Hand-over after the visit to an equipment supplier. It sells handling modules to machine builders, who fit them into their own order-picking and line-feeding systems.

They need a low-profile lifting mobile robot. It drives under a standing rack, lifts it, carries it and sets it down. They plan 1,000 robots a year.

**Racks**
- The load is 600 kg. Its centre of gravity lies up to 100 mm off centre along and 100 mm across, and up to 0.8 m high.
- Racks are 1,000 x 1,000 mm, with a leg at each corner. The opening between the legs is 750 mm both ways, and the underside is 280 mm above the floor.
- Legs must rise at least 25 mm. A lift or a lowering may take 3 s.
- A raised rack must stay up when the power fails.

**Routes**
- Aisles are 1,100 mm wide. The robot must turn on the spot in them, while the rack keeps its heading.
- At picking stations, where there is more room, the rack must show any side: a quarter turn in 3 s.
- Loaded speed is at least 1.2 m/s, with ramps of 4 per cent and sills of 8 mm. Floors are worn concrete, not flat, indoors and dusty.
- Position codes lie on the floor and under the middle of each rack. The robot must read both while it stands under the rack.

**Duty**
- It works eight hours a day and drives about half the time. The sites have 48 V, 16 A charging points, and ten minutes an hour can be spent there.

**People and service**
- People walk in the same aisles. The builders will certify to ISO 3691-4.
- A technician must be able to isolate the battery and change fuses with the lift down and a rack on top.
- Workshops have 250 kg hoists, so the robot should stay below 220 kg and have lifting points.

---

**What the rack and the aisle fix**

A 1,000 mm rack sweeps 1,414 mm across its corners when it turns, and the aisle has 1,100. So the robot must turn under a rack that stands still, and the load plate needs its own rotary axis. The same axis shows the rack's sides at the stations. As it turns, the 100 by 100 mm offset can point anywhere, so I design for 5.9 kN at 141 mm in any direction, or 832 N m.

I set the lowered height at 250 mm and the stroke at 60. That leaves 30 mm under the rack, and 30 mm under its legs when raised. The height is spent from the top down: mat 2, plate 8, flange 8, slewing ring 32 with its step, and the carriage deck at 200. The floor plate lies at 20 to 28.

**Wheels that stay on a bad floor**

Two driven wheels on the middle axle turn the robot about its own centre. Steered drive units at the ends would do the same with two more axes and no smaller circle. The bowed ends and R100 corners keep the sweep, over the bumpers, to 977 mm.

I plan on 800 kg gross and 2 per cent rolling resistance, 157 N. A loaded start at 0.5 m/s2 on a 4 per cent ramp, which pulls back with 314 N, takes (400 + 314 + 157) / 2 = 436 N a wheel. With drive wheels merely sprung from a frame on four casters, at a grip of 0.6, the springs would need 1.45 kN together. The empty robot weighs 1.9 kN, so its casters would hardly touch.

Instead each drive wheel shares a rocker with a rear caster, so its load grows with the rack's. The pivot is 220 mm behind the axle and 115 ahead of the caster. A centred rack adds 5.9 x 335/555 / 2 x 115/335 = 0.61 kN to each drive wheel. A die spring of 880 N on a 138 mm lever adds 121 N m / (0.220 + 0.115/2) m = 0.44 kN, half of it taken from the front casters. The pivots stand 79 mm behind the load at its worst angle, so a standing rack cannot tip the robot backwards.

A third rocker across the front carries two casters. Two captive springs hold it level up to 2,060 N x 0.124 m = 255 N m, so the front takes part of a rack's roll moment. Rockers and beam are 20 mm S355, laser cut, on 20 mm pins in graphite bronze bushes.

A 4 per cent ramp asks (314 + 157) / 2 x 0.0825 = 19 N m a wheel. A 750 W servo with a 12:1 reducer gives 27 N m rated and 80 at its peak, and 250 rpm on a 165 mm wheel is 2.2 m/s. The tyre is polyurethane, moulded onto a crowned aluminium hub.

**Lifting round a hole**

The codes above and below want the robot's centre, so both readers sit on the axis, one looking each way. That rules out a single central screw. A scissor fits round the readers, but with its arms at 10 degrees it needs 5.9 / tan 10° = 33 kN at its foot. Two 20 x 5 ball screws, 280 apart fore and aft, carry the weight directly.

Load and lifted parts weigh 6.5 kN. With the rack off to the side, the guides take 832 N m over bushes whose middles are 70 mm apart: 11.9 kN at each of two levels, and at a friction of 0.14 another 3.3 kN. That makes 9.8 kN. A 400 W servo with a 10:1 gearbox gives 12.4 kN and 25 mm/s, so the stroke takes 2.4 s.

Four hardened 30 mm posts guide the carriage. It rests on each nut through two rollers, which let it lean and shift a little without bending the screw. One belt ties the screws together and another drives them. The drive has a brake. A second brake of 6 N m sits on the rear screw, because the load runs back with 4.4 N m should a belt fail.

**Turning the rack**

The ring rides on the carriage, so its motor goes up and down but nothing electric turns, and no slip ring is needed. A quarter turn in 3 s asks 0.7 rad/s2. The rack's inertia, 600 x 2 / 12 plus 12 for the offset, is 112 kg m2, which makes 78 N m. A second 400 W servo, at 25:1 and then 142 to 20 teeth, gives 190 N m and 100 degrees/s.

**How it is made**

At 1,000 a year the frame is mostly laser-cut S355, tabbed and welded. The seats of posts and screws are milled afterwards in one set-up, because welding would pull them out of line. The carriage is sand cast in A356: its deck, ribs and six deep bosses would be many pieces as a weldment. Its deck is milled first and is the datum for the guide bores.

The covers are PC-ABS mouldings, a wall and a deck bonded together at each end. They have 1 degree of draft, and lean 3 degrees where the mould shuts on itself. A 14 mm gap over the axle parts the two covers, so each draws off endwise and up under the raised plate. Sensor brackets, cover frames and trays are bent sheet.

**Power, people and leads**

Motors, gearboxes, ring, screws, casters, battery and all electronics but the small circuit boards are bought. The battery holds 48 V x 24 Ah = 1.15 kWh. A scanner at each end, safety edges, two stop buttons and the wheel encoders go to a safety controller. It brakes the motors on a ramp, then takes away their torque and drops two contactors in series.

The isolator and the four 48 V fuses face a two-screw hatch in the right wall, which can be reached with a rack on top. Leads run in trays outboard of the carriage and in saddles on the frame. Four slack loops, clamped at both ends, follow the lift.

**Order of building**

The order is welded frame, rockers and wheels, posts, screws and belts, then the carriage from above, ring, battery, covers and plate. Both belts are tensioned before the carriage closes over them. Wheels come off sideways and casters downwards. Four M10 threads under plugs in the mat take eye bolts.

**Check against the brief**

- Passing under: met, 250 mm under 280, and 650 mm wide in 750.
- Leg lift: 30 mm against 25 with a level load. An off-centre one tilts the carriage by an estimated 6 mrad, which takes 4 mm at the farthest leg and leaves 26; to be tested. Above 5 / 707 = 7 mrad the posts must be stiffer. Time: met, 2.4 s and one ramp, which may take up to 0.6 s of the 3.
- Holding without power: met by the spring brakes. The one on the rear screw alone holds 6 N m, against 6,500 x 0.005 / 2π = 5.2 without friction.
- Turning in the aisle: met, 977 mm in 1,100. Between diagonally opposite legs there is 750 x √2 = 1,061 mm, so the robot must stand within 42 mm of the rack's middle.
- Quarter turn in 3 s: met on torque, 78 of 190 N m, and speed, 60 of 100 degrees/s; ring friction is to be tested.
- 1.2 m/s: met, I limit it to 1.5 loaded. 4 per cent ramp: met on torque, 19 of 27 N m.
- 8 mm sill: missed at a creep. Two front casters at 1.25 kN each need about 2.0 kN of push, and the tyres grip 1.6. With a run-up of 0.3 m/s or more it should cross; to be tested, and if it fails, the front casters must be larger. So the controller takes sills at that speed or faster, and after a stop against one it creeps back at least 0.3² / (2 x 0.5) = 0.09 m for a new run.
- Uneven floor: to be tested. I estimate 820 N on the lighter drive wheel with the load 100 mm forward and 100 mm to the side. A hard start with the load at its worst angle, on a floor twisted by 3 mm, is at the limit of grip. If a wheel carries less than 436 / 0.6 = 727 N there, the controller must start more gently.
- Load height: to be tested. With the rack fully aft, a 1 m/s2 start leaves an estimated 130 N on each front caster. With the load 0.76 m above the pivots, a 4 per cent ramp takes 5,900 x 0.04 x 0.76 / 0.555 / 2 = 162 N from each, so they would lift. So the controller holds loaded starts to 0.5 m/s2, which returns 600 x 0.5 x 0.76 / 0.555 / 2 = 205 N. It lets a loaded robot reverse only at a creep of 0.1 m/s, since braking then tips it the same way; from there even a dead stop can raise the load by no more than 0.1² / (2 x 9.81) m = 0.5 mm. The safe speed in curves, with the load to the side, is still to be worked out.
- Eight hours: to be tested. About 100 W for electronics plus 157 N x 1.5 m/s / 2 = 118 W for driving makes 1.74 kWh, against 1.15 in the pack and 1.0 from charging. Starts, lifts and losses in the drives come on top and have to be added up; if they exceed the 0.4 kWh left, the pack must grow.
- Dust: to be tested. Both readers sit behind panes, and the ring and the screws' bearings are sealed, but screws and posts run open under the covers. Wipers for their nuts and bushes must be specified.
- Reading both codes: both lenses have a clear view; the reading distance is to be tested. ISO 3691-4: to be assessed. People in the aisle are an open point: a rack leaves them 50 mm a side, and overhangs the safety edges by 25 mm at the ends. The scanners' fields must be laid out for that, and the buyer asked how people keep clear.
- Isolator and fuses: met, the hatch ends 296 mm from the middle and the legs begin at 375. Plain fuses for the 24 V circuits would lie under the covers, out of reach with a rack on top. So the power board and the 24 V converter have electronic fuses, which reset when the isolator is turned off and on.
- Mass: my sum by assemblies comes to about 193 kg, under 220; to be weighed. Lifting points: the four M10 threads, to be proof-loaded.

I accept two service costs for the low height: a new belt needs the carriage off, and the battery comes out only after the rear cover, one frame and the strap.

design.py (build123d, millimetres) builds the pieces and their assembly, and ends with product, the parts list, where each made piece names the folder of its shop programs. Its other words: bodies: what moves as one, the first standing still; joins: how the copies of a body hold; joints: a tree, each at 0 in the pose drawn; stops: copies that meet at the end of a range; couples: gears, screws, belts and cables; followers: pushed along until they touch; rolls: how it runs on the floor; springs: their two ends; cables: drawn only; order: each copy with the way it comes from, and how far; show: about six seconds of the product at work; along: threaded on before the wire is fixed; carries: the load of its use; yearly: how many are made in a year; spec: the ratings, loads, sizes and flows of such a product; drives: what moves each axis; tools: tool points with their payload. Part 1 of 5:

FILE: design.py
"""Low-profile lifting mobile robot for 600 kg: two drive wheels on rockers, a ball screw lift and a geared turntable.

The front points to -x and the left side to -y. The origin lies on the floor under the turntable's axis.
"""
import functools
import math

from build123d import *


FRONT, REAR = -1, 1
LEFT, RIGHT = -1, 1
ENDS, SIDES = (FRONT, REAR), (LEFT, RIGHT)
PLUS_X, MINUS_X, PLUS_Y, MINUS_Y, PLUS_Z, MINUS_Z = (1, 0, 0), (-1, 0, 0), (0, 1, 0), (0, -1, 0), (0, 0, 1), (0, 0, -1)


def polar(radius, angle):
    return radius * math.cos(math.radians(angle)), radius * math.sin(math.radians(angle))


def bolt_circle(diameter, count, start=0, centre=(0, 0)):
    spots = [polar(diameter / 2, start + 360 * k / count) for k in range(count)]
    return [(centre[0] + x, centre[1] + y) for x, y in spots]


def corners(dx, dy, centre=(0, 0)):
    return [(centre[0] + i * dx, centre[1] + j * dy) for i in ENDS for j in SIDES]


# Metric threads to ISO 261, clearance holes to ISO 273, countersinks for ISO 10642
PITCH = {3: 0.5, 4: 0.7, 5: 0.8, 6: 1.0, 8: 1.25, 10: 1.5}
TAP_DRILL = {3: 2.5, 4: 3.3, 5: 4.2, 6: 5.0, 8: 6.8, 10: 8.5}
CLEARANCE = {3: 3.4, 4: 4.5, 5: 5.5, 6: 6.6, 8: 9.0}
SINK = 2.24
DRILL_POINT = 140
LEAD_IN, SPIGOT_PLAY, DOWEL_PLAY, DOWEL_GRIP, BUSH_GRIP = 0.5, 0.04, 0.05, 0.03, 0.045
DIAMOND_LAND, DIAMOND_FLANK = 1, 30  # a diamond pin's two lands, and the angle of its relief
EDGE_BREAK, HAND_W = 0.4, 90

# Body in plan: straight sides, bowed ends, round corners
BODY_TIP, BODY_HALF, BODY_BOW, BODY_CORNER = 465, 315, 560, 100
CORNER_Y = BODY_HALF - BODY_CORNER
CORNER_X = BODY_TIP - BODY_BOW + math.sqrt((BODY_BOW - BODY_CORNER) ** 2 - CORNER_Y ** 2)
GROUND_CLEARANCE = 20
HEIGHT = 250

# Welded frame
BASE_T, RIB_T = 8, 10
FLOOR = GROUND_CLEARANCE + BASE_T
TAB_W, TAB_H, TAB_PLAY = 30, 6, 0.2
SPINE_Y, SPINE_TOP = 45, 96
SPINE_TABS = (-240, 90)
SPINE_PORT_X, SPINE_PORT_Z, SPINE_PORT_D = -256, 50, 24
MEMBER_X, MEMBER_TOP, MEMBER_T = 188, 118, 12
MEMBER_TABS = (-110, 110)
MEMBER_PORTS, MEMBER_PORT_D = (-175, 175), 36
FLOOR_RIB_X, FLOOR_RIB_END, FLOOR_RIB_H, FLOOR_RIB_TAB = (-162, -68, 68), 232, 36, 140  # they stiffen the base under the guide posts
SIDE_CHEEK_X, FRONT_CHEEK_HALF, CHEEK_R = (155, 242), 62, 22
WHEEL_NOTCH = ((46, 238, 20), (74, 283, 8))  # half length, inner edge and corner radius
CASTER_WELL_D, BATTERY_CUT_OUT = 132, (100, 170)
FLOOR_WINDOW, PANE, PANE_T, PANE_BOLTS = (110, 52), (142, 68), 3, corners(62, 24)
SKIRT_H, SKIRT_T, SKIRT_FROM = 25, 4, 80
SKIRT_TOP = GROUND_CLEARANCE + SKIRT_H
GATE_RELIEF = (13, 0.5)  # in the skirt's top edge, under the stub of the cover's gate
COVER_STOP, COVER_STOP_GAP, COVER_STOP_ANGLE = (24, 26), 2, 60

# Drive wheels
WHEEL_D, HUB_D, WHEEL_W, WHEEL_FACE = 165, 135, 40, 325
AXLE_Z = WHEEL_D / 2
TYRE_EDGE = 4
CROWN_D, CROWN_W = 149, 28  # the tread is keyed on the hub's crown
HUB_POCKET_D, HUB_POCKET, HUB_PILOT_D, HUB_PILOT = 115, 23, 80, 3
HUB_PCD, HUB_COUNTERBORE_D, HUB_COUNTERBORE = 63, 11.5, 7
HUB_BOLTS = bolt_circle(HUB_PCD, 6)
HUB_DOWELS = bolt_circle(HUB_PCD, 2, 90)
HUB_JACKS = bolt_circle(HUB_PCD, 2, -30)
HUB_DOWEL_D = 5
WHEEL_ANGLE = 44

# Wheel gearmotor: 80 mm servo frame on a flange-output planetary reducer
REDUCER_D, REDUCER_FLANGE_D, REDUCER_FLANGE_T, REDUCER_NOSE, REDUCER_BACK = 90, 120, 10, 34, 62
REDUCER_BOLTS = bolt_circle(106, 8, 22.5)
WHEEL_FRAME, WHEEL_STATOR, WHEEL_BRAKE, WHEEL_ENCODER = 80, 90, 32, 22
WHEEL_RATIO = 12

# Rockers and casters
# The side pivots are the chassis' rear support. They lie 79 behind the rated load at the worst angle of the turntable
PIVOT_X, PIVOT_Z = 220, 70
WHEEL_DROP, WHEEL_RISE, CROSS_SWING = 2, 1.7, 3  # degrees; a drive wheel drops 7.7 and rises 6.5
ROCKER_T, ROCKER_Y, ROCKER_TOP, ROCKER_RING_R, BEAM_TIP_TOP = 20, 272, 128, 62, 120
BEAM_HEEL_Y, BEAM_HEEL_Z, HEEL_GUSSET_T, HEEL_GUSSET_HALF = 150, 72, 6, (10, 36)  # the beam stays deep as far as a gusset beside the caster's plate
ARM_WINDOWS, ARM_WINDOW_D, BEAM_WINDOWS, BEAM_WINDOW_D = [(-70, 15)], 44, [(s * 70, 15) for s in SIDES], 42
CASTER_X, CASTER_Y, CASTER_H, CASTER_D, CASTER_TRAIL, CASTER_W = 335, 212, 100, 75, 20, 56
CASTER_PLATE, CASTER_PLATE_T, CASTER_BOLTS = (85, 100), 10, corners(30, 40)  # top plate to EN 12532
TAIL_Z, TAIL_ENDS = 76, (-42.5, 34)  # a side rocker's tail reaches down to just over the caster's wheels; its heel and tip, from the swivel axis
PAD_T, PAD_REACH = 10, ROCKER_Y - ROCKER_T / 2 - CASTER_Y
PAD_BOLTS = [(y, x) for x, y in CASTER_BOLTS]  # a rear caster's plate lies lengthwise, clear of the tail and of the seam under its pad
FRONT_PAD_T, PAD_FORK, PAD_PRONGS = 15, 110, (-22, 54)  # a front pad's thickness, its reach inward from the caster, and its width there
GUSSET_L = 70
PIN_D, PIN_PLAY, PIN_FLANGE_D, PIN_FLANGE_T = 20, 0.04, 44, 4
PIN_BOLTS = bolt_circle(32, 2, 90)
BOSS_D, BOSS_L, BOSS_PROUD, BOSS_PLAY = 40, 56, 5, 0.1  # a caster at a sill puts 250 N m on the bushes, which is 20 MPa at their edges
BOSS_SHIFT = (BOSS_L - ROCKER_T) / 2 - BOSS_PROUD
PIVOT_Y, CROSS_PIVOT_X = ROCKER_Y - BOSS_SHIFT, BOSS_SHIFT - CASTER_X
BUSH_D, BUSH_L, BUSH_FLANGE_D, BUSH_FLANGE_T, BUSH_END_PLAY = 25, 20, 30, 2.5, 0.5
CHEEK_GAP = BOSS_L / 2 + BUSH_FLANGE_T + BUSH_END_PLAY
CHEEK_OFFSET = CHEEK_GAP + RIB_T / 2
PIN_L = 2 * (CHEEK_GAP + RIB_T)
BUFFER_D, BUFFER_H, BUFFER_STUD, BUFFER_Y, BUFFER_ARMS, CROSS_BUFFER_ARM = 25, 10, 7, 268, (-85, 57), 110
BUFFERS = [(PIVOT_X + arm, s * BUFFER_Y) for s in SIDES for arm in BUFFER_ARMS] + [(-CASTER_X, s * CROSS_BUFFER_ARM) for s in SIDES]
SPINE_FROM, SPINE_TO = CROSS_PIVOT_X + CHEEK_GAP + RIB_T, MEMBER_X - MEMBER_T / 2
MEMBER_HALF = PIVOT_Y - CHEEK_GAP - RIB_T

# Suspension: die springs to ISO 10243, each (outside, inside, free length, fitted length, N/mm) on a tube that is screwed to the base plate
WHEEL_SPRING, WHEEL_SPRING_XY, WHEEL_TUBE_D = (25, 12.5, 89, 66, 38.2), (82, 247), 12
SPRING_LUG_Z, SPRING_LUG_T, SPRING_LUG_R, SPRING_LUG_HOLE_D = 44, 8, 16, 15
WHEEL_SPRING_Z = SPRING_LUG_Z + SPRING_LUG_T
WHEEL_SPRING_TOP = WHEEL_SPRING_Z + WHEEL_SPRING[3]
# An axle spring is held captive at 2060 N under each front pad: the front axle carries 255 N m of a rack's roll moment before it swings
AXLE_SPRING, AXLE_SPRING_XY, AXLE_TUBE_D = (32, 16, 76, 64, 172), (-303, 124), 15
SPRING_WASHER_D, SPRING_WASHER_T = 24, 2  # ISO 7093
SPRING_RING_D, SPRING_RING_PLAY, SPRING_RECESS_D, SPRING_RING_TRAVEL, PAD_HOLE_D = 38, 0.5, 26, 8, 28
SPRING_RING_Z = FLOOR + AXLE_SPRING[3]
SPRING_RING_T, AXLE_TUBE_TOP = CASTER_H - SPRING_RING_Z, CASTER_H - SPRING_WASHER_T
WHEEL_SPRINGS, AXLE_SPRINGS = ([(x, s * y) for s in SIDES] for x, y in (WHEEL_SPRING_XY, AXLE_SPRING_XY))

# Lift
STROKE = 60
SCREW_X, SCREW_D, SCREW_LEAD, SCREW_END_D, SCREW_TOP, SCREW_HEXAGON = 140, 20, 5, 15, 198, 8
NUT_Z, NUT_D, NUT_L, NUT_FLANGE_D, NUT_FLANGE_T, NUT_FLATS, NUT_PCD = 96, 36, 42, 58, 10, 44, 47  # flanged nut SFU 2005-3, DIN 69051 form B
NUT_BOLTS = [polar(NUT_PCD / 2, side * 90 + turn) for side in SIDES for turn in (-45, 0, 45)]
# The carriage rests on each nut through two rollers that lie fore and aft: it may lean 10 mrad and shift 0.8 sideways, and the nut stays in line with its screw
NUT_ANGLE, NUT_FLOAT, NUT_SEAT_D = -67.5, 1, 39  # turned so that the rollers run between the flange's holes
NUT_KEEPERS = bolt_circle(NUT_PCD, 2, NUT_ANGLE + 135)  # shoulder screws in slots take the nut's torque
ROLLER_D, ROLLER_L, ROLLER_X, ROLLER_PLAY = 8, 10, 23.5, 0.8  # DIN 5402
CAGE_T, CAGE_PLAY, THRUST_D, THRUST_T, THRUST_BOLTS, THRUST_THREAD = 6, 0.4, 66, 5.6, bolt_circle(52, 2, 135), 10
THRUST_HEAD_SUNK = 0.2
THRUST_SINK_D = SINK * 4 + 2 * THRUST_HEAD_SUNK
NUT_FACE_Z = NUT_Z + NUT_FLANGE_T
THRUST_Z = NUT_FACE_Z + ROLLER_D
KEEPER_D, KEEPER_L, KEEPER_THREAD, KEEPER_PLAY, KEEPER_WELL_D, KEEPER_GAP = 8, 40, 9, 0.3, 17, 0.7  # a wave washer presses in the gap
SEAT_Z = FLOOR - 1  # the spot faces of post sockets and bearing housings
BEARING_Z, BEARING_D, BEARING_W, BEARING_THROAT_D = 25, 45, 25, 34  # bearing ZKLN 1545; the throat admits the socket of a KM2 locknut
HOUSING_D, HOUSING_TOP, HOUSING_SEAT_D, HOUSING_THREAD = 70, 54, 72, 20
HOUSING_BOLTS = bolt_circle(58, 4, 45)
BELT_PITCH, PULLEY_TEETH, PULLEY_W, PULLEY_FLANGE_D, PULLEY_Z = 5, 40, 19, 68, 56
BELTS = {"HTD 5M": (15, 1.7, 1.5), "AT5": (16, 1.5, 1)}  # width, back, and thickness of the pulleys' flanges
AT5_TOOTH = (2.5, 1.2, 25)  # tip, height and flank angle, to ISO 17396
DRIVE_BELT_L = 375
PULLEY_R = PULLEY_TEETH * BELT_PITCH / (2 * math.pi) - 0.57
PULLEY_HUB = PULLEY_Z - BEARING_Z - BEARING_W
SCREW_BRAKE_D, SCREW_BRAKE_BOLTS = 78, corners(18, SPINE_Y)
KEYS = {14: (5, 3, 2.3), 15: (5, 3, 2.3), 20: (6, 3.5, 2.8)}  # DIN 6885, by the shaft: width, depth in the shaft and in the hub
SCREW_KEY_L, LIFT_KEY_L, TURN_KEY_L = 16, 22, 25
LIFT_DRIVE_X, LIFT_RATIO = -SCREW_X - (DRIVE_BELT_L - PULLEY_TEETH * BELT_PITCH) / 2, 10
MOUNT_T, MOUNT_SLOT = 6, 3
MOUNT_BOLTS = corners(39, SPINE_Y)
IDLER_XY, IDLER_D, IDLER_W, IDLER_SPACER, IDLER_SLOT = (85, 27.5), 30, 18, 20, 8  # it bends a 765 belt taut
IDLER_BOLTS, IDLER_WINDOW, IDLER_ENTRY = [(IDLER_XY[0], s * SPINE_Y) for s in SIDES], (36, 22), 32  # it enters nearer the middle, where the belt gives more
BELT_Z = (PULLEY_Z + PULLEY_W / 2, PULLEY_Z + 1.5 * PULLEY_W)
POSTS = corners(115, 205)
POST_D, POST_PLAY, POST_GRIP, POST_FOOT, POST_THREAD = 30, 0.04, 0.04, 21, 18
SOCKET_D, SOCKET_TOP, SOCKET_FLANGE_D, SOCKET_FLANGE_T, SOCKET_SEAT_D = 46, 64, 74, 10, 76
SOCKET_BOLTS = bolt_circle(60, 6)
GUIDE_D, GUIDE_L, GUIDE_BUSH_L, GUIDE_FLANGE_D, GUIDE_FLANGE_T, GUIDE_PLAY = 40, 100, 30, 50, 5, 0.1  # two bushes a post, GUIDE_L over both
POST_TOP = SOCKET_TOP + GUIDE_L + STROKE
STOP_D, STOP_T = 48, 5

# Right-angle gearmotors of lift and turntable: 60 mm servo frame
GEARBOX_FRAME, GEARBOX_NECK, GEARBOX_PILOT_D, GEARBOX_ADAPTER = 60, 42, 50, 20
GEARBOX_BOLTS = bolt_circle(70, 4, 45)
LIFT_SHAFT_D, TURN_SHAFT_D, GEARBOX_SHOULDER, GEARBOX_SHAFT_END, SHAFT_KEY_Z = 14, 20, 8, 34.5, 21.5
SMALL_STATOR, SMALL_BRAKE, SMALL_ENCODER = 70, 28, 20
ELBOW_OUT, ELBOW_L, ELBOW_PITCH = 12, 24, 14  # the turntable motor's plugs are angled, and point along it
SHAFT_WASHER_D, SHAFT_WASHER_T = 28, 4

# Cast carriage
CARRIAGE_TOP, CARRIAGE_DECK, CARRIAGE_DEPTH, CARRIAGE_RIB, CAST_DRAFT = 200, 8, 60, 8, 2
CARRIAGE_X, CARRIAGE_Y, CARRIAGE_CORNER = 148, 238, 33
GUIDE_BOSS_R, NUT_BOSS_R, RING_RIB_W = 30, 34, 18
GUIDE_BOSS_DEPTH = CARRIAGE_TOP - SOCKET_TOP - GUIDE_FLANGE_T
NUT_BOSS_DEPTH = CARRIAGE_TOP - THRUST_Z - THRUST_T
KEEPER_WELL = CARRIAGE_TOP - NUT_FACE_Z - KEEPER_L + KEEPER_GAP
STOP_WELL_D, STOP_WELL = 50, CARRIAGE_TOP - SOCKET_TOP - GUIDE_L
LUG_R, LUG_T = 44, 10
READER_PAD_R, READER_PAD_T = 50, 10
GEARBOX_SEAT, GEARBOX_SEAT_R, READER_SEAT_D, SEAT_CUT = 63, 10.5, 66, 2

# Slewing ring and pinion
MODULE, RING_TEETH, PINION_TEETH, BACKLASH, GEAR_W = 2.5, 142, 20, 0.15, 22
RING_BORE, RING_RACE_D, RING_H, RING_STEP = 200, 280, 29, 3
RING_INNER_PCD, RING_OUTER_PCD = 240, 316
RING_INNER_BOLTS, RING_OUTER_BOLTS = bolt_circle(RING_INNER_PCD, 12, 15), bolt_circle(RING_OUTER_PCD, 12, 15)
RING_DOWELS, RING_DOWEL_D = bolt_circle(RING_INNER_PCD, 2, 90), 8
RING_TOP = CARRIAGE_TOP + RING_STEP + RING_H
PINION_ANGLE, PINION_HUB_D, PINION_HUB, TURN_RATIO = 153, 34, 5, 25
PINION_XY = polar(MODULE * (RING_TEETH + PINION_TEETH) / 2, PINION_ANGLE)
PINION_PHASE = PINION_ANGLE + 180 + (PINION_ANGLE % (360 / RING_TEETH) - 180 / RING_TEETH) * RING_TEETH / PINION_TEETH
FLANGE_D, FLANGE_BORE, FLANGE_T = 450, 286, 8
HOME_R, HOME_ANGLE, HOME_D, HOME_TAIL, HOME_HOLE_D = 193, -90, 8, 24, 14
GUARD_GAP, GUARD_T, GUARD_H, GUARD_FOOT_R = 3, 3.5, 30, (200, 43)
GUARD_FLAT = (192, 45)  # x and half width of the foot's relief over the lift drive
GUARD_BOLTS, GUARD_ROOT_R, GUARD_HEEL_R = corners(*polar(194, 50)), GUARD_T / 2, 4.5

# Top plate, mat and centre ring
PLATE_TIP, PLATE_HALF, PLATE_BOW, PLATE_CORNER, PLATE_OPENING = 450, 280, 950, 140, 340
PLATE_T, MAT_T = 8, 2
PLATE_Z = HEIGHT - MAT_T - PLATE_T
PLATE_BOLTS = bolt_circle(420, 16)  # well outside the race's edge, over which a rack bends the flange
HOIST_POINTS, HOIST_THREAD = corners(95, 256), 10  # for eye bolts to ISO 3266
MAT_PLUGS, MAT_PLUG_D, MAT_PLUG_PLAY = PLATE_BOLTS[::2] + HOIST_POINTS, 30, 0.5
PLATE_DOWEL_ANGLE = 60  # toward the plate's sides, where the flange bends little
PLATE_DOWELS, PLATE_DOWEL_D = bolt_circle(368, 2, PLATE_DOWEL_ANGLE), 6
RATING_X, RATING_SIZE, RATING_T = -367, (57, 88), 0.6
RATING_RIVETS, RIVET_D, RIVET_L, RIVET_GRIP = corners(25, 40.5), 2, 5, 0.05  # ISO 8746
TRIM_D, TRIM_BORE, TRIM_T, TRIM_EDGE = 338, 184, 5, 1.5
TRIM_BOLTS = bolt_circle(322, 4)
LINER_STEPS, LINER_T = ((79, 15), (85, 28), (92, 38)), 2.5  # inner radius and height of each step
LINER_BOLTS, LINER_ROOT_R = bolt_circle(84, 8, 37), LINER_T / 2
UPPER_PANE_D, UPPER_PANE_BOLTS, PANE_BOSS_D = 166, bolt_circle(142, 2, 150), 9  # clear, screwed down on the liner's first step

# Code readers and their ring lights
READER_W, READER_H, LENS_D, LENS_HOLE_D = 44, 34, 22, 24
READER_BOLTS = corners(17, 17)
RING_LIGHT_D, BOARD_T, LIGHT_SPACER = 70, 1.6, 3
LIGHT_PORT, LIGHT_PORT_D, RING_LIGHT_PLUG = (-56, 0), 8, (-31, 0)
BRIDGE_BOLTS, BRIDGE_T = corners(30, SPINE_Y), 4

# Covers
WALL_T, DECK_T, COVER_DRAFT, SEAM = 4, 3, 1, 14
ROOT_R, SHUT_OFF = DECK_T / 2, 3  # the radius of inside corners, and the lean of faces on which a mould shuts
FRONT_DECK, REAR_DECK, SHELF, SHELF_X, SHELF_BLEND = 220, 184, 203, -396, 1.5
RAMP_FROM, RAMP_TO, RAMP_R = -120, 85, 200
DECK_EDGE, LIP_T, LIP_H = 1.2, 2, 6
TOWER_TOP, TOWER_X, TOWER_Y, TOWER_BLEND = 229, 166, 252, 1.5
TOWER_NOSE, TOWER_THROAT_R = (250, 140), 204
DECK_SCREW_X, DECK_WELL_D = (98, 305), 14
DECK_SCREW_Y = {FRONT: (267, 234), REAR: (267, 267)}  # the foremost pair lies under the plate
DECK_SEAT = {FRONT: 206, REAR: 173}
ANTENNA_XY, ANTENNA_D, ANTENNA_H = (-122, 265), 18, 16
ANTENNA_PAD_T, ANTENNA_STUD = 4.4, 10
SCANNER_X, SCANNER_Z, SCANNER_BODY, SCANNER_EAR = 424, 184, (52, 60, 22), 36
SCANNER_HATCH = (370, 452, 43)  # from x, to x, half width
PLINTH_FROM, PLINTH_HALF = 358, 85
ARCH_R, SURROUND_R, SURROUND_H, SURROUND_T = 92, 103, 9, 2.5  # the arch clears the tyre when the rocker presses into its buffer
# Recesses in the ends: middle y and z, width, height, depth
RECESSES = {FRONT: ((-156, 154, 116, 64, 19), (156, 154, 116, 64, 13)),
            REAR: ((-155, 148, 150, 42, 10), (178, 148, 116, 42, 13))}
RECESS_DRAFT, RECESS_R, RECESS_BLEND = 3, 8, 3
RECESS_ROOT_R = WALL_T / 4  # where the back of a recess meets the wall
BUTTON_DROP = {(FRONT, 0): 4}  # below the middle of their recess
# Panel holes, each with its recess, its offset along the floor and its diameter (22 and 16 to IEC 60947-5-1)
START_HOLE, RESET_HOLE, FRONT_STOP_HOLE, DISPLAY_HOLE = (FRONT, 0, 31, 16), (FRONT, 0, 1, 16), (FRONT, 0, -33, 22), (FRONT, 1, 0, 22)
SERVICE_HOLE, BRAKE_HOLE, POWER_HOLE = (REAR, 0, -46, 22), (REAR, 0, 2, 16), (REAR, 0, 50, 16)
REAR_RESET_HOLE, REAR_STOP_HOLE = (REAR, 1, -34, 16), (REAR, 1, 6, 22)
PANEL_HOLES = (START_HOLE, RESET_HOLE, FRONT_STOP_HOLE, DISPLAY_HOLE, SERVICE_HOLE, BRAKE_HOLE, POWER_HOLE, REAR_RESET_HOLE, REAR_STOP_HOLE)
WINDOW_Z, WINDOW = 147, (116, 50)
SLOT_Z, SLOT = 84, (70, 14)
TAIL_HOLE_Y, TAIL_HOLE_Z, TAIL_HOLE_D = 228, 76, 10
LAMP_ANGLE, LAMP_L, LAMP_H, LAMP_Z = 56, 98, 13, (80, 98)
LAMP_MID, LAMP_END = sum(LAMP_Z) / 2, 316
LAMP_BOARD, LAMP_BOARD_R, LAMP_BOLT = (72, 28), 80, 29

# Bumpers
BUMPER_Z, BUMPER_H, BUMPER_T, BUMPER_FROM = 29, 16, 10, 266
END_CAP_L, END_CAP_SCREW, END_CAP_SEAT = 40, 17, 4
END_CAP_COLLAR, END_CAP_NOSE, END_CAP_R = 8, 3, 7
BUMPER_PORT = (292, 34, 6)  # x, z and diameter of the lead's hole

# Sheet metal carriers
SHEET_T, FRAME_T, BRACKET_T, SWITCH_BRACKET_T = 2, 3, 4, 3
FRAME_Y, FRAME_FOOT, FRAME_TAB_END, FRAME_TAB_W = 303, 281, 12, 22
FRAME_MID = sum(DECK_SCREW_X) / 2
FRAME_SCREW_Y, FRAME_FOOT_HALF, FRAME_BOLT = 289, {FRONT: 55, REAR: 82}, {FRONT: 40, REAR: 70}
FRAME_ARCH = (116, 72)  # a rear frame straddles the side pivot
BRACKET_X, BRACKET_FOOT, BRACKET_HALF, BRACKET_BOLT, BRACKET_DOWEL_Y, BRACKET_DOWEL_D = 393, 30, 88, (19, 76), 50, 5
CAMERA_BOLTS, SLOT_BOLTS = corners(45, 15), ((-27, 0), (27, 0))
SLOT_SPACER = 38
TRAY_Z, TRAY_X, TRAY_WING, TRAY_HALF, TRAY_NOSE = 140, (-387, -273), -362, 246, 98
TRAY_PILLARS = [(x, s * 88) for x in (-377, -286) for s in SIDES]
CONTROLLER_XY, CONTROLLER, CONTROLLER_BOLTS = (-332, 0), (100, 120, 48), corners(38, 48)
SAFETY_XY, SAFETY, SAFETY_BOLTS = (-322, -172), (70, 110, 30), corners(24, 44)
BOARD_XY, POWER_BOARD, BOARD_BOLTS, BOARD_RISE = (-320, 172), (76, 124), corners(33, 57), 8
BOARD_PLUGS = [(26, -40), (-8, -52), (26, -14), (26, 14), (-26, -30), (-26, 30)]  # supply, controller, safety controller, rear module and both lamps
DRIVER_XZ, DRIVER, DRIVER_BOLTS = (-FRAME_MID, 86), (150, 100, 34), corners(45, 33)
BATTERY_X, BATTERY = 291, (184, 276, 142)
BATTERY_RIM, BATTERY_TRAY_BOLTS = 40, corners(70, 100)
STRAP_X, STRAP_W, STRAP_FOOT = 222, 30, 24
STRAP_PAD_L, STRAP_PAD_T, STRAP_PAD_SQUEEZE = 260, 5, 1.5
STRAP_BOLT_Y = BATTERY[1] / 2 + 21
CONTACTORS, CONTACTOR_EAR = ((232, 193), (120, 120)), 28
CONVERTER_XY, CONVERTER_EAR = (117, -110), 46
RESISTOR_XY, RESISTOR_EAR = (166, 96), 32
RELAY_XY, RELAY_EAR = (166, -110), 37
CHOPPER_XY, CHOPPER_EAR = (-212, -130), 62
SWITCH_Y, SWITCH_Z, SWITCH_D, SWITCH_L, SWITCH_BOLTS = -175, (143, 197), 12, 45, ((-12, 104), (12, 104))
SWITCH_GAP = 2.5

# Fuse box and rear module hang on the rear frames, above the rockers. Isolator and fuses face a hatch in the right wall
SIDE_UNIT_X, SIDE_UNIT_Z, SIDE_UNIT = 235, 154, (110, 40, 40)
SIDE_UNIT_BOLTS, HATCH_BOLTS = ([(e * 49, z) for e in ENDS] for z in (-13, 0))
FUSE_WINDOW = (80, 32)
HATCH, HATCH_T, HATCH_R, HATCH_PLAY, HATCH_LEDGE, HATCH_SEAT = (122, 42), 2, 6, 0.3, 4, 311
HATCH_BOSS_D, HATCH_WELL_D, HATCH_BOSS_L = 13, 9, HATCH_SEAT - FRAME_Y - FRAME_T / 2
HATCH_ROOT_R, HATCH_WELL_R = HATCH_T / 2, 0.5

# Cable trays, saddles and clamps keep the harness 8 or more from all that rises with the carriage
DUCT_Y, DUCT_Z, DUCT_H, DUCT_END = (246, 282), 154, 12, 8  # a steel tray on each side, outboard of the carriage
DUCT_PILLAR_X, DUCT_PILLAR_Y = (-85, 115), 255
DUCT_CLAMP, DUCT_WINDOW, DUCT_LANE_Y = (12, 28, 9), (16, 7), 268
DUCT_CLAMP_MID = sum(DUCT_Y) / 2 - DUCT_PILLAR_Y
SADDLE, SPINE_SADDLE_X, MEMBER_SADDLE_Y, FLOOR_SADDLE_Y = (10, 20, 32), (-168, -100, 52), 70, 170
SPINE_SADDLES = [(x, s * SPINE_Y) for x in SPINE_SADDLE_X for s in SIDES]
MEMBER_SADDLES, FLOOR_SADDLES = ([(x, s * y) for s in SIDES] for x, y in ((MEMBER_X, MEMBER_SADDLE_Y), (SPINE_PORT_X, FLOOR_SADDLE_Y)))
# Cables by their outside diameter
CORE, WHEEL_LEAD, MOTOR_LEAD = 6.5, 10, 8  # 10 mm2; 4 x 2.5 + 2 x 0.5 mm2, screened; 4 x 1 + 2 x 0.5 mm2, screened
CHARGE_LEAD, FOUR_CORE_LEAD, POWER_LEAD = 8, 7, 5  # 2 x 2.5 mm2; 4 x 1 mm2; 2 x 1 mm2
DATA_LEAD, THIN_LEAD, WIRE = 5, 4, 3  # screened pairs; 4 x 0.34 mm2; 3 x 0.14 mm2 or coaxial
CLAMP_L, CLAMP_WALL, CLAMP_STUD, CLAMP_LOW, CLAMP_HIGH = 8, 2.5, 6, 8, 32  # the last two: a cable's height over the clamp's foot
WHEEL_CLAMP_Y, ENCODER_CLAMP_Y, HOME_CLAMP_Y = 122, 67, 155  # on the floor ribs
READER_CLAMP_XY, HOME_CLAMP_XY, BRIDGE_CLAMP_XY, LOOP_CLAMP_XY = (26, -55), (28, -HOME_R), (-16, -37), (-229, 185)


# ---------------------------------------------------------------- sketches and features that pieces share

def tapped(plane, spots, d, depth):
    """Blind threads below a plane, drilled three pitches deeper."""
    core, drilled = TAP_DRILL[d] / 2, depth + 3 * PITCH[d]
    point = core / math.tan(math.radians(DRILL_POINT / 2))
    with BuildPart() as tool:
        with BuildSketch(Plane.XZ):
            Polygon((0, 0), (0, -drilled - point), (core, -drilled), (core, -depth), (d / 2, -depth), (d / 2, 0), align=None)
        revolve(axis=Axis.Z)
    return [plane.location * Pos(*spot) * tool.part for spot in spots]


def edge_threads(height, t, places, d, depth):
    """Blind threads in the top edge of a plate that lies flat."""
    return tapped(Plane((0, height, t / 2), x_dir=PLUS_X, z_dir=PLUS_Y), [(x, 0) for x in places], d, depth)


def level(z):
    return Plane.XY.offset(z)


def on(z, spots):
    return [(x, y, z) for x, y in spots]


def rims(part, diameter):
    """The circular edges of that diameter."""
    return part.edges().filter_by(GeomType.CIRCLE).filter_by(lambda e: abs(2 * e.radius - diameter) < 1e-3)


def open_cuts(plate):
    """On a plate's top the outline and the openings that a hand enters, and on its underside the slots as well."""
    under, *_, top = plate.faces().filter_by(Plane.XY).sort_by(Axis.Z)
    wide = lambda wire: wire.bounding_box().size.X > HAND_W
    return top.wires().filter_by(wide), under.wires().filter_by(lambda wire: wide(wire) or len(wire.edges()) > 1)


def edges_broken(blank):
    with BuildPart() as plate:
        add(blank)
        chamfer([edge for wires in open_cuts(plate) for wire in wires for edge in wire.edges()], EDGE_BREAK)
    return plate.part


def turned(*profile):
    """A half section of (radius, z) corners, ready to revolve about z."""
    with BuildSketch(Plane.XZ) as section:
        Polygon(*profile, align=None)
    return section.sketch


def drafted(sketch, way, depth, angle):
    """The sketch extruded that way with draft, as true planes and cones."""
    solids = []
    for face in sketch.faces():
        plane = Plane(face)
        solid = Solid.extrude_taper(Face(plane.to_local_coords(face.outer_wire())), (0, 0, depth), angle)
        solids.append(plane.location * (solid if plane.z_dir.dot(Vector(way)) > 0 else solid.mirror(Plane.XY)))
    return solids


def bowed(tip, half, bow, corner):
    """An outline with straight sides, bowed ends and round corners."""
    with BuildSketch() as outline:
        Rectangle(2 * tip + 10, 2 * half)
        for end in ENDS:
            with Locations(Location((end * (tip - bow), 0), 90)):
                Circle(bow, mode=Mode.INTERSECT)
        fillet(outline.vertices().filter_by(lambda v: abs(abs(v.Y) - half) < 1e-3), corner)
    return outline.sketch


def body_plan(inset):
    return bowed(BODY_TIP - inset, BODY_HALF - inset, BODY_BOW - inset, BODY_CORNER - inset)


def folded(path, t):
    """The section of bent sheet in XZ about its middle line: square bends with an inside radius of one thickness."""
    points = [Vector(p) for p in path]
    ways = [(b - a).normalized() for a, b in zip(points, points[1:])]
    lefts = [Vector(-w.Y, w.X) for w in ways]
    shifts = [lefts[0], *(a + b for a, b in zip(lefts, lefts[1:])), lefts[-1]]
    with BuildSketch(Plane.XZ) as section:
        Polygon(*(p - s * t / 2 for p, s in zip(points, shifts)), *reversed([p + s * t / 2 for p, s in zip(points, shifts)]), align=None)
        for corner, before, after in zip(points[1:], ways, ways[1:]):
            for way, radius in ((1, t), (-1, 2 * t)):
                fillet(section.vertices().sort_by_distance(corner + (after - before) * way * t / 2)[0], radius)
    return section.sketch


def gear(teeth):
    """Involute teeth at 20 degrees, the first one centred on +x."""
    pitch = MODULE * teeth / 2
    base, root, tip = pitch * math.cos(math.radians(20)), pitch - 1.25 * MODULE, pitch + MODULE
    involute = lambda r: math.degrees(math.tan(a := math.acos(min(base / r, 1))) - a)
    half = lambda r: 90 / teeth - math.degrees(BACKLASH / 2 / pitch) + involute(pitch) - involute(r)
    low = max(root, base)
    flank = (low, (low + tip) / 2, tip)
    edges = []
    for k in range(teeth):
        mid, after = 360 * k / teeth, 360 * (k + 1) / teeth
        for way in (-1, 1):
            edges.append(Edge.make_three_point_arc(*(polar(r, mid + way * half(r)) for r in flank)))
            if low > root:
                edges.append(Edge.make_line(polar(root, mid + way * half(low)), polar(low, mid + way * half(low))))
        edges.append(Edge.make_line(polar(tip, mid - half(tip)), polar(tip, mid + half(tip))))
        edges.append(Edge.make_line(polar(root, mid + half(low)), polar(root, after - half(low))))
    face = Face(Wire(edges))
    return face if face.normal_at().Z > 0 else -face


def keyed_bore(d):
    """A bore with its DIN 6885 keyway toward +x."""
    width, _, depth = KEYS[d]
    with BuildSketch() as bore:
        Circle(d / 2)
        Rectangle(d / 2 + depth, width, align=(Align.MIN, Align.CENTER))
    return bore.sketch


UP = (Align.CENTER, Align.CENTER, Align.MIN)
DOWN = (Align.CENTER, Align.CENTER, Align.MAX)


# ---------------------------------------------------------------- welded frame

BASE_SLOTS = {RIB_T: [(x, s * SPINE_Y, 0) for x in SPINE_TABS for s in SIDES] + [(CROSS_PIVOT_X + e * CHEEK_OFFSET, 0, 90) for e in ENDS]
                     + [(PIVOT_X, s * (PIVOT_Y + e * CHEEK_OFFSET), 0) for s in SIDES for e in ENDS],
              MEMBER_T: [(MEMBER_X, y, 90) for y in MEMBER_TABS],
              BASE_T: [(x, s * FLOOR_RIB_TAB, 90) for x in FLOOR_RIB_X for s in SIDES]}
NUT_SPOTS = [(e * SCREW_X, 0) for e in ENDS]
HOUSING_SCREWS = [(cx + x, y) for cx, _ in NUT_SPOTS for x, y in HOUSING_BOLTS]
SOCKET_SCREWS = [(cx + x, cy + y) for cx, cy in POSTS for x, y in SOCKET_BOLTS]
FRAME_SCREWS = [(e * FRAME_MID + way * FRAME_BOLT[e], s * FRAME_SCREW_Y) for e in ENDS for s in SIDES for way in ENDS]
BRACKET_SCREWS, BRACKET_DOWELS = (corners(BRACKET_X + BRACKET_BOLT[0], y) for y in (BRACKET_BOLT[1], BRACKET_DOWEL_Y))
BATTERY_TRAY_SCREWS = [(BATTERY_X + x, y) for x, y in BATTERY_TRAY_BOLTS]
STRAP_SCREWS = [(STRAP_X, s * STRAP_BOLT_Y) for s in SIDES]
POWER_UNITS = ((CONVERTER_XY, CONVERTER_EAR), (RESISTOR_XY, RESISTOR_EAR), (RELAY_XY, RELAY_EAR), (CHOPPER_XY, CHOPPER_EAR))
POWER_SCREWS = [(x + e * CONTACTOR_EAR, y) for x, y in CONTACTORS for e in ENDS] + [(x, y + s * ear) for (x, y), ear in POWER_UNITS for s in SIDES]
END_CAP_X = BUMPER_FROM - END_CAP_SCREW
DUCT_PILLARS = [(x, s * DUCT_PILLAR_Y) for s in SIDES for x in DUCT_PILLAR_X]
BASE_THREADS = {4: [LOOP_CLAMP_XY], 5: PANE_BOLTS + FRAME_SCREWS + BRACKET_SCREWS + BATTERY_TRAY_SCREWS + POWER_SCREWS + FLOOR_SADDLES + DUCT_PILLARS,
                6: BUFFERS + TRAY_PILLARS + STRAP_SCREWS, 8: WHEEL_SPRINGS + AXLE_SPRINGS}
SEAT_H, BEARING_SEAT_H = SEAT_Z - GROUND_CLEARANCE, BEARING_Z - GROUND_CLEARANCE


@functools.cache
def base_blank():
    with BuildPart() as plate:
        with BuildSketch():
            add(body_plan(SKIRT_T))
            for half, inner, radius in WHEEL_NOTCH:
                with Locations([Location((0, s * inner), 90 - 90 * s) for s in SIDES]):
                    RectangleRounded(2 * half, BODY_HALF, radius, align=(Align.CENTER, Align.MIN), mode=Mode.SUBTRACT)
            with Locations(corners(CASTER_X, CASTER_Y)):
                Circle(CASTER_WELL_D / 2, mode=Mode.SUBTRACT)
            RectangleRounded(*FLOOR_WINDOW, 12, mode=Mode.SUBTRACT)
            with Locations((BATTERY_X, 0)):
                RectangleRounded(*BATTERY_CUT_OUT, 20, mode=Mode.SUBTRACT)
            with Locations(corners(END_CAP_X, BODY_HALF - SKIRT_T)):  # room for the tips of the end caps' screws
                Circle(4, mode=Mode.SUBTRACT)
            for t, slots in BASE_SLOTS.items():
                with Locations([Location((x, y), angle) for x, y, angle in slots]):
                    Rectangle(TAB_W + TAB_PLAY, t + TAB_PLAY, mode=Mode.SUBTRACT)
        extrude(amount=BASE_T)
        with Locations(on(BASE_T, POSTS)):
            CounterBoreHole(POST_D / 2, SOCKET_SEAT_D / 2, BASE_T - SEAT_H)
        with Locations(on(BASE_T, NUT_SPOTS)):
            CounterBoreHole(BEARING_THROAT_D / 2, HOUSING_SEAT_D / 2, BASE_T - SEAT_H)
            Hole(BEARING_D / 2, BASE_T - BEARING_SEAT_H)
        for d, spots in ((POST_D, POSTS), (BEARING_D, NUT_SPOTS)):
            with Locations(on(SEAT_H, spots)):
                Cone(d / 2, d / 2 + LEAD_IN, LEAD_IN, align=DOWN, mode=Mode.SUBTRACT)
        with Locations([Location((x, y, 0), (180, 0, 0)) for x, y in HOUSING_SCREWS]):
            CounterSinkHole(CLEARANCE[6] / 2, SINK * 6 / 2, counter_sink_angle=90)
        for d, spots in (*BASE_THREADS.items(), (6, SOCKET_SCREWS), (POST_D, POSTS), (BEARING_THROAT_D, NUT_SPOTS)):
            with Locations([Location((x, y, 0), (180, 0, 0)) for x, y in spots]):
                CounterSinkHole(d / 2, d / 2 + EDGE_BREAK, counter_sink_angle=90)
        with Locations(BRACKET_DOWELS):
            Hole((BRACKET_DOWEL_D - DOWEL_GRIP) / 2)
    return plate.part


def make_base_plate():
    return edges_broken(base_blank())


SCREW_BRAKE_SCREWS = [(SCREW_X + x, y) for x, y in SCREW_BRAKE_BOLTS]
SPINE_THREADS = sorted({LIFT_DRIVE_X + x for x, _ in MOUNT_BOLTS} | {x for x, _ in BRIDGE_BOLTS + IDLER_BOLTS + SPINE_SADDLES + SCREW_BRAKE_SCREWS})
SPINE_THREAD = 12
IDLER_Z = SPINE_TOP - IDLER_SPACER - IDLER_W / 2 - 1


def make_spine():
    """Frame plates lie flat: x runs along the plate, y up from the base plate's top."""
    height = SPINE_TOP - FLOOR
    with BuildPart() as spine:
        with BuildSketch():
            Polygon((SPINE_FROM, 0), (SPINE_TO, 0), (SPINE_TO, height), (SPINE_FROM, height), align=None)
            with Locations([(x, -TAB_H / 2) for x in SPINE_TABS]):
                Rectangle(TAB_W, TAB_H)
            with Locations((IDLER_XY[0] - IDLER_ENTRY / 2, IDLER_Z - FLOOR)):
                RectangleRounded(IDLER_WINDOW[0] + IDLER_ENTRY, IDLER_WINDOW[1], 5, mode=Mode.SUBTRACT)
            with Locations((SPINE_PORT_X, SPINE_PORT_Z - FLOOR)):
                Circle(SPINE_PORT_D / 2, mode=Mode.SUBTRACT)
        extrude(amount=RIB_T)
        add(edge_threads(height, RIB_T, SPINE_THREADS, 5, SPINE_THREAD), mode=Mode.SUBTRACT)
    return spine.part


MEMBER_THREADS = [(SWITCH_Y + y, z - FLOOR) for y, z in SWITCH_BOLTS]


def make_cross_member():
    height = MEMBER_TOP - FLOOR
    with BuildPart() as member:
        with BuildSketch():
            Rectangle(2 * MEMBER_HALF, height, align=(Align.CENTER, Align.MIN))
            with Locations([(y, -TAB_H / 2) for y in MEMBER_TABS]):
                Rectangle(TAB_W, TAB_H)
            with Locations([(y, height / 2) for y in MEMBER_PORTS]):
                Circle(MEMBER_PORT_D / 2, mode=Mode.SUBTRACT)
        extrude(amount=MEMBER_T)
        with Locations(MEMBER_THREADS):
            Hole(5 / 2)
        add(edge_threads(height, MEMBER_T, [y for _, y in MEMBER_SADDLES], 5, SPINE_THREAD), mode=Mode.SUBTRACT)
    return member.part


RIB_THREADS, RIB_THREAD = (ENCODER_CLAMP_Y, WHEEL_CLAMP_Y, HOME_CLAMP_Y), 8


def make_floor_rib():
    start = SPINE_Y + RIB_T / 2
    with BuildPart() as rib:
        with BuildSketch() as outline:
            Polygon((start, 0), (FLOOR_RIB_END, 0), (FLOOR_RIB_END, FLOOR_RIB_H), (start, FLOOR_RIB_H), align=None)
            fillet(outline.vertices().sort_by_distance((FLOOR_RIB_END, FLOOR_RIB_H))[0], FLOOR_RIB_H / 2)
            with Locations((FLOOR_RIB_TAB, -TAB_H / 2)):
                Rectangle(TAB_W, TAB_H)
        extrude(amount=BASE_T)
        add(edge_threads(FLOOR_RIB_H, BASE_T, RIB_THREADS, 4, RIB_THREAD), mode=Mode.SUBTRACT)
    return rib.part


def cheek(outline, threads=()):
    """A pivot cheek about its pin, with a tab into the base plate."""
    with BuildPart() as plate:
        with BuildSketch():
            add(outline)
            with Locations((0, FLOOR - PIVOT_Z - TAB_H / 2)):
                Rectangle(TAB_W, TAB_H)
        extrude(amount=RIB_T)
        with Locations((0, 0, RIB_T)):
            CounterSinkHole(PIN_D / 2, PIN_D / 2 + LEAD_IN, counter_sink_angle=90)
        for spot in threads:
            with Locations(spot):
                Hole(5 / 2)
    return plate.part


def make_side_cheek():
    foot, top, (start, end) = FLOOR - PIVOT_Z, MEMBER_TOP - PIVOT_Z, (x - PIVOT_X for x in SIDE_CHEEK_X)
    with BuildSketch() as outline:
        Polygon((start, foot), (end, foot), (end, top), (start, top), align=None)
        fillet(outline.vertices().group_by(Axis.Y)[-1], CHEEK_R)
    return cheek(outline.sketch)


def make_front_cheek():
    with BuildSketch() as outline:
        with Locations((0, FLOOR - PIVOT_Z)):
            Rectangle(2 * FRONT_CHEEK_HALF, SPINE_TOP - FLOOR + 4, align=(Align.CENTER, Align.MIN))
        fillet(outline.vertices().group_by(Axis.Y)[-1], 6)
    return cheek(outline.sketch)


def make_outer_cheek():
    with BuildSketch() as outline:
        Circle(CHEEK_R)
        Rectangle(2 * CHEEK_R, PIVOT_Z - FLOOR, align=(Align.CENTER, Align.MAX))
    return cheek(outline.sketch, PIN_BOLTS)


def make_cover_stop():
    """It backs the foot of a cover against a push or a knock."""
    with BuildPart() as stop:
        with BuildSketch() as outline:
            Rectangle(*COVER_STOP, align=(Align.CENTER, Align.MIN))
            fillet(outline.vertices().group_by(Axis.Y)[-1], 4)
        extrude(amount=BASE_T)
    return stop.part


def make_skirt():
    """The flat bar round each end that backs the safety edge and carries the cover."""
    with BuildPart() as skirt:
        with BuildSketch():
            add(body_plan(0))
            add(body_plan(SKIRT_T), mode=Mode.SUBTRACT)
        extrude(amount=SKIRT_H)
        split(bisect_by=Plane.YZ.offset(SKIRT_FROM))
        for x, z, d in ((END_CAP_X, BUMPER_Z, 4), BUMPER_PORT):
            with Locations(Plane.XZ * Pos(x, z - GROUND_CLEARANCE)):
                Hole(d / 2, BODY_HALF)
        with Locations((BODY_TIP, 0, SKIRT_H - GATE_RELIEF[1])):
            Box(4 * SKIRT_T, *GATE_RELIEF, align=UP, mode=Mode.SUBTRACT)
    return skirt.part


# ---------------------------------------------------------------- rockers and wheels

AXLE_ON_ARM = (-PIVOT_X, AXLE_Z - PIVOT_Z)
ARM_THREADS = [(AXLE_ON_ARM[0] + x, AXLE_ON_ARM[1] + y) for x, y in REDUCER_BOLTS]


def belly(x, swing):
    """A point of a rocker's underside, which lies flat on its buffer after that swing."""
    return x, FLOOR + BUFFER_H - PIVOT_Z + abs(x) * math.tan(math.radians(swing))

def make_rocker_arm():
    heel, tip = (CASTER_X - PIVOT_X + x for x in TAIL_ENDS)
    tail, top = TAIL_Z - PIVOT_Z, ROCKER_TOP - PIVOT_Z
    underside = [belly(-PIVOT_X, WHEEL_DROP), belly(0, 0), belly(heel, WHEEL_RISE)]
    with BuildPart() as arm:
        with BuildSketch() as outline:
            Polygon(*underside, (heel, tail), (tip, tail), (tip, top), (-PIVOT_X, top), align=None)
            with Locations(AXLE_ON_ARM):
                Circle(ROCKER_RING_R)
            fillet(outline.vertices().filter_by(lambda v: v.X > -PIVOT_X and abs(v.X) > 1), 6)
            with Locations(ARM_WINDOWS):
                Circle(ARM_WINDOW_D / 2, mode=Mode.SUBTRACT)
        extrude(amount=ROCKER_T)
        with Locations(AXLE_ON_ARM):
            Hole(REDUCER_D / 2)
        Hole(BOSS_D / 2)
        chamfer(rims(arm, REDUCER_D) + rims(arm, BOSS_D), LEAD_IN)
        with Locations(ARM_THREADS):
            Hole(6 / 2)
    return arm.part


def make_cross_beam():
    seat, top = CASTER_H + FRONT_PAD_T - PIVOT_Z, ROCKER_TOP - PIVOT_Z
    heel, tip = BEAM_HEEL_Y, CASTER_Y + CASTER_PLATE[1] / 2
    half = [belly(CROSS_BUFFER_ARM - BUFFER_D, 0), *(belly(CROSS_BUFFER_ARM + way * 0.7 * BUFFER_D, CROSS_SWING) for way in ENDS),
            (heel, BEAM_HEEL_Z - PIVOT_Z), (heel, seat), (tip, seat), (tip, BEAM_TIP_TOP - PIVOT_Z), (heel, top)]
    with BuildPart() as beam:
        with BuildSketch() as outline:
            Polygon(*half, *[(-x, y) for x, y in reversed(half)], align=None)
            fillet(outline.vertices().filter_by(lambda v: CROSS_BUFFER_ARM < abs(v.X) < tip and v.Y < seat - 1), 6)
            with Locations(BEAM_WINDOWS):
                Circle(BEAM_WINDOW_D / 2, mode=Mode.SUBTRACT)
        extrude(amount=ROCKER_T)
        Hole(BOSS_D / 2)
        chamfer(rims(beam, BOSS_D), LEAD_IN)
    return beam.part


def make_pivot_boss():
    """It is welded through a rocker, and sets the two bushes far apart."""
    with BuildPart() as boss:
        Cylinder((BOSS_D - BOSS_PLAY) / 2, BOSS_L)
        Hole(BUSH_D / 2)
        chamfer(boss.edges().filter_by(GeomType.CIRCLE), LEAD_IN)
    return boss.part


def make_caster_pad():
    """Fillet welds above and below join it to the inner face of a side rocker's tail."""
    width, length = CASTER_PLATE
    with BuildPart() as pad:
        with BuildSketch() as outline:
            with Locations((0, PAD_REACH)):
                Rectangle(length, width / 2 + PAD_REACH, align=(Align.CENTER, Align.MAX))
            fillet(outline.vertices(), 6)
        extrude(amount=PAD_T)
        with Locations(PAD_BOLTS):
            Hole(8 / 2)
    return pad.part


def make_front_caster_pad():
    """Its fork is welded to both faces of the beam, and the wide prong bears on an axle spring."""
    x, y = (size / 2 for size in CASTER_PLATE)
    narrow, wide = PAD_PRONGS
    with BuildPart() as pad:
        with BuildSketch() as outline:
            Polygon((-x, y), (-x, -y), (narrow, -PAD_FORK), (wide, -PAD_FORK), (wide, -y - 10), (x, 10 - y), (x, y), align=None)
            fillet(outline.vertices(), 6)
            with Locations((0, BEAM_HEEL_Y - CASTER_Y)):
                Rectangle(ROCKER_T + TAB_PLAY, PAD_FORK, align=(Align.CENTER, Align.MAX), mode=Mode.SUBTRACT)
            with Locations((AXLE_SPRING_XY[0] + CASTER_X, AXLE_SPRING_XY[1] - CASTER_Y)):
                Circle(PAD_HOLE_D / 2, mode=Mode.SUBTRACT)
        extrude(amount=FRONT_PAD_T)
        with Locations(CASTER_BOLTS):
            Hole(8 / 2)
    return pad.part


def make_heel_gusset():
    """It stands across the beam's heel under a front pad, and leads the twist of a caster at a step into the deep section."""
    (foot, head), height = HEEL_GUSSET_HALF, CASTER_H - BEAM_HEEL_Z
    half = [(foot, 0), (head, height - 6), (head, height)]
    with BuildPart() as gusset:
        with BuildSketch():
            Polygon(*half, *[(-x, y) for x, y in reversed(half)], align=None)
        extrude(amount=HEEL_GUSSET_T)
    return gusset.part


def make_spring_lug():
    """It is welded to the inner face of a rocker, and the wheel spring stands on it."""
    with BuildPart() as lug:
        with BuildSketch() as outline:
            Circle(SPRING_LUG_R)
            split(bisect_by=Plane.XZ)
            Rectangle(2 * SPRING_LUG_R, ROCKER_Y - ROCKER_T / 2 - WHEEL_SPRING_XY[1], align=(Align.CENTER, Align.MIN))
        extrude(amount=SPRING_LUG_T)
        Hole(SPRING_LUG_HOLE_D / 2)
    return lug.part


def make_spring_ring():
    """It slides on its tube, and the axle spring holds it up against the washer in its recess."""
    with BuildPart() as ring:
        Cylinder(SPRING_RING_D / 2, SPRING_RING_T, align=UP)
        with Locations((0, 0, SPRING_RING_T)):
            CounterBoreHole((AXLE_TUBE_D + SPRING_RING_PLAY) / 2, SPRING_RECESS_D / 2, SPRING_WASHER_T)
    return ring.part


def make_gusset():
    height = ROCKER_TOP - CASTER_H - PAD_T
    with BuildPart() as gusset:
        with BuildSketch():
            Polygon((0, 0), (GUSSET_L, 0), (GUSSET_L, 6), (15, height), (0, height), align=None)
        extrude(amount=RIB_T)
    return gusset.part


def make_pivot_pin():
    r, flange = (PIN_D - PIN_PLAY) / 2, PIN_FLANGE_D / 2
    with BuildPart() as pin:
        revolve(turned((0, -PIN_L), (r - 1, -PIN_L), (r, 1 - PIN_L), (r, 0), (flange, 0), (flange, PIN_FLANGE_T), (0, PIN_FLANGE_T)), Axis.Z)
        with Locations(PIN_BOLTS):
            Hole(CLEARANCE[5] / 2)
    return pin.part


def crown_section():
    near, far = (CROWN_W - WHEEL_W) / 2, -(CROWN_W + WHEEL_W) / 2
    return turned((HUB_D / 2, near), (HUB_D / 2, far), (CROWN_D / 2, far), (CROWN_D / 2, near))


def make_wheel_hub():
    """The outer face lies at z = 0."""
    r, rim, pilot, c = HUB_D / 2, HUB_POCKET_D / 2, HUB_PILOT_D / 2, LEAD_IN
    floor = HUB_POCKET - WHEEL_W
    with BuildPart() as hub:
        revolve(turned((0, 0), (0, floor + HUB_PILOT), (pilot, floor + HUB_PILOT), (pilot, floor + c), (pilot + c, floor), (rim, floor), (rim, -WHEEL_W), (r, -WHEEL_W), (r, 0)), Axis.Z)
        revolve(crown_section(), Axis.Z)
        with Locations(HUB_BOLTS):
            CounterBoreHole(CLEARANCE[6] / 2, HUB_COUNTERBORE_D / 2, HUB_COUNTERBORE)
        with Locations(HUB_DOWELS):
            Hole((HUB_DOWEL_D - DOWEL_GRIP) / 2)
        with Locations(HUB_JACKS):
            Hole(4 / 2)
    return hub.part


def make_tyre():
    with BuildPart() as tyre:
        Cylinder(WHEEL_D / 2, WHEEL_W, align=DOWN)
        fillet(rims(tyre, WHEEL_D), TYRE_EDGE)
        Hole(HUB_D / 2)
        revolve(crown_section(), Axis.Z, mode=Mode.SUBTRACT)
    return tyre.part


# ---------------------------------------------------------------- lift

def make_guide_post():
    """Its foot stands through the socket, as the pilot in the base plate."""
    length = POST_TOP - POST_FOOT
    with BuildPart() as post:
        Cylinder((POST_D - POST_PLAY) / 2, length, align=UP)
        chamfer(post.edges().filter_by(GeomType.CIRCLE), 1)
        add(tapped(level(length), [(0, 0)], 8, POST_THREAD), mode=Mode.SUBTRACT)
    return post.part


SOCKET_BORE = POST_D - POST_PLAY - POST_GRIP


def make_post_socket():
    r, flange, bore, top, c = SOCKET_D / 2, SOCKET_FLANGE_D / 2, SOCKET_BORE / 2, SOCKET_TOP - SEAT_Z, LEAD_IN
    with BuildPart() as socket:
        revolve(turned((bore, 0), (flange, 0), (flange, SOCKET_FLANGE_T), (r, SOCKET_FLANGE_T), (r, top - c), (r - c, top), (bore + c, top), (bore, top - c)), Axis.Z)
        with Locations(SOCKET_BOLTS):
            Hole(CLEARANCE[6] / 2)
    return socket.part


def sunk_washer(outside, thickness, screw):
    with BuildPart() as washer:
        Cylinder(outside / 2, thickness, align=UP)
        with Locations((0, 0, thickness)):
            CounterSinkHole(CLEARANCE[screw] / 2, SINK * screw / 2, counter_sink_angle=90)
    return washer.part


def make_stop_washer():
    return sunk_washer(STOP_D, STOP_T, 8)


def make_shaft_washer():
    return sunk_washer(SHAFT_WASHER_D, SHAFT_WASHER_T, 5)


def make_bearing_housing():
    """A cup over the bearing, which it clamps into the base plate's seat; the thrust goes straight into the base plate."""
    r, bore, throat, c = HOUSING_D / 2, BEARING_D / 2, BEARING_THROAT_D / 2, LEAD_IN
    seat, top = BEARING_Z + BEARING_W - SEAT_Z, HOUSING_TOP - SEAT_Z
    with BuildPart() as housing:
        revolve(turned((bore, c), (bore + c, 0), (r, 0), (r, top), (throat, top), (throat, seat), (bore, seat)), Axis.Z)
        add(tapped(-Plane.XY, HOUSING_BOLTS, 6, HOUSING_THREAD), mode=Mode.SUBTRACT)
    return housing.part


def make_gearbox_plate():
    """Its slots let the lift drive slide back to tension the belt."""
    with BuildPart() as plate:
        with BuildSketch():
            RectangleRounded(98, 2 * SPINE_Y + 16, 6)
            with Locations(MOUNT_BOLTS):
                SlotCenterToCenter(MOUNT_SLOT, CLEARANCE[5], mode=Mode.SUBTRACT)
        extrude(amount=MOUNT_T)
        Hole((GEARBOX_PILOT_D + 0.3) / 2)
        with Locations(on(MOUNT_T, GEARBOX_BOLTS)):
            CounterSinkHole(CLEARANCE[5] / 2, SINK * 5 / 2, counter_sink_angle=90)
    return plate.part


def make_idler_plate():
    """Its slots let the idler slide across, to tension the belt between the screws."""
    with BuildPart() as plate:
        with BuildSketch():
            RectangleRounded(24, 2 * SPINE_Y + 28, 6)
            with Locations([(0, y) for _, y in IDLER_BOLTS]):
                SlotCenterToCenter(IDLER_SLOT, CLEARANCE[5], rotation=90, mode=Mode.SUBTRACT)
        extrude(amount=MOUNT_T)
        with Locations((0, IDLER_XY[1])):
            Hole(6 / 2)
    return plate.part


def nut_ring(bore):
    """A ring round a ball nut's body, with the slots of its two shoulder screws."""
    with BuildSketch() as ring:
        Circle(THRUST_D / 2)
        Circle(bore / 2, mode=Mode.SUBTRACT)
        for x, y in NUT_KEEPERS:
            reach = y + math.copysign(NUT_FLOAT, y)
            with Locations((x, reach / 2)):
                SlotCenterToCenter(abs(reach), KEEPER_D + KEEPER_PLAY, rotation=90, mode=Mode.SUBTRACT)
    return ring.sketch


def make_thrust_plate():
    """It is screwed under a boss of the carriage, and its hard underside rests on the rollers."""
    with BuildPart() as plate:
        extrude(nut_ring(NUT_SEAT_D), THRUST_T)
        with Locations([Location((x, y, 0), (180, 0, 0)) for x, y in THRUST_BOLTS]):
            CounterSinkHole(CLEARANCE[4] / 2, THRUST_SINK_D / 2, counter_sink_angle=90)
    return plate.part


def make_roller_cage():
    """It lies on the nut's flange, 2 under the thrust plate, and the shoulder screws keep it from turning."""
    with BuildPart() as cage:
        with BuildSketch():
            add(nut_ring(NUT_D + CAGE_PLAY))
            Rectangle(2 * ROLLER_X + ROLLER_L + CAGE_PLAY, ROLLER_D + ROLLER_PLAY, mode=Mode.SUBTRACT)
        extrude(amount=CAGE_T)
    return cage.part


KEEPERS, THRUST_SCREWS = ([(cx + x, y) for cx, _ in NUT_SPOTS for x, y in spots] for spots in (NUT_KEEPERS, THRUST_BOLTS))
DECK_THREADS = GUARD_BOLTS + UPPER_PANE_BOLTS + [READER_CLAMP_XY, HOME_CLAMP_XY]
TURN_DRIVE_BOLTS = [(PINION_XY[0] + x, PINION_XY[1] + y) for x, y in GEARBOX_BOLTS]
HOME_XY = polar(HOME_R, HOME_ANGLE)
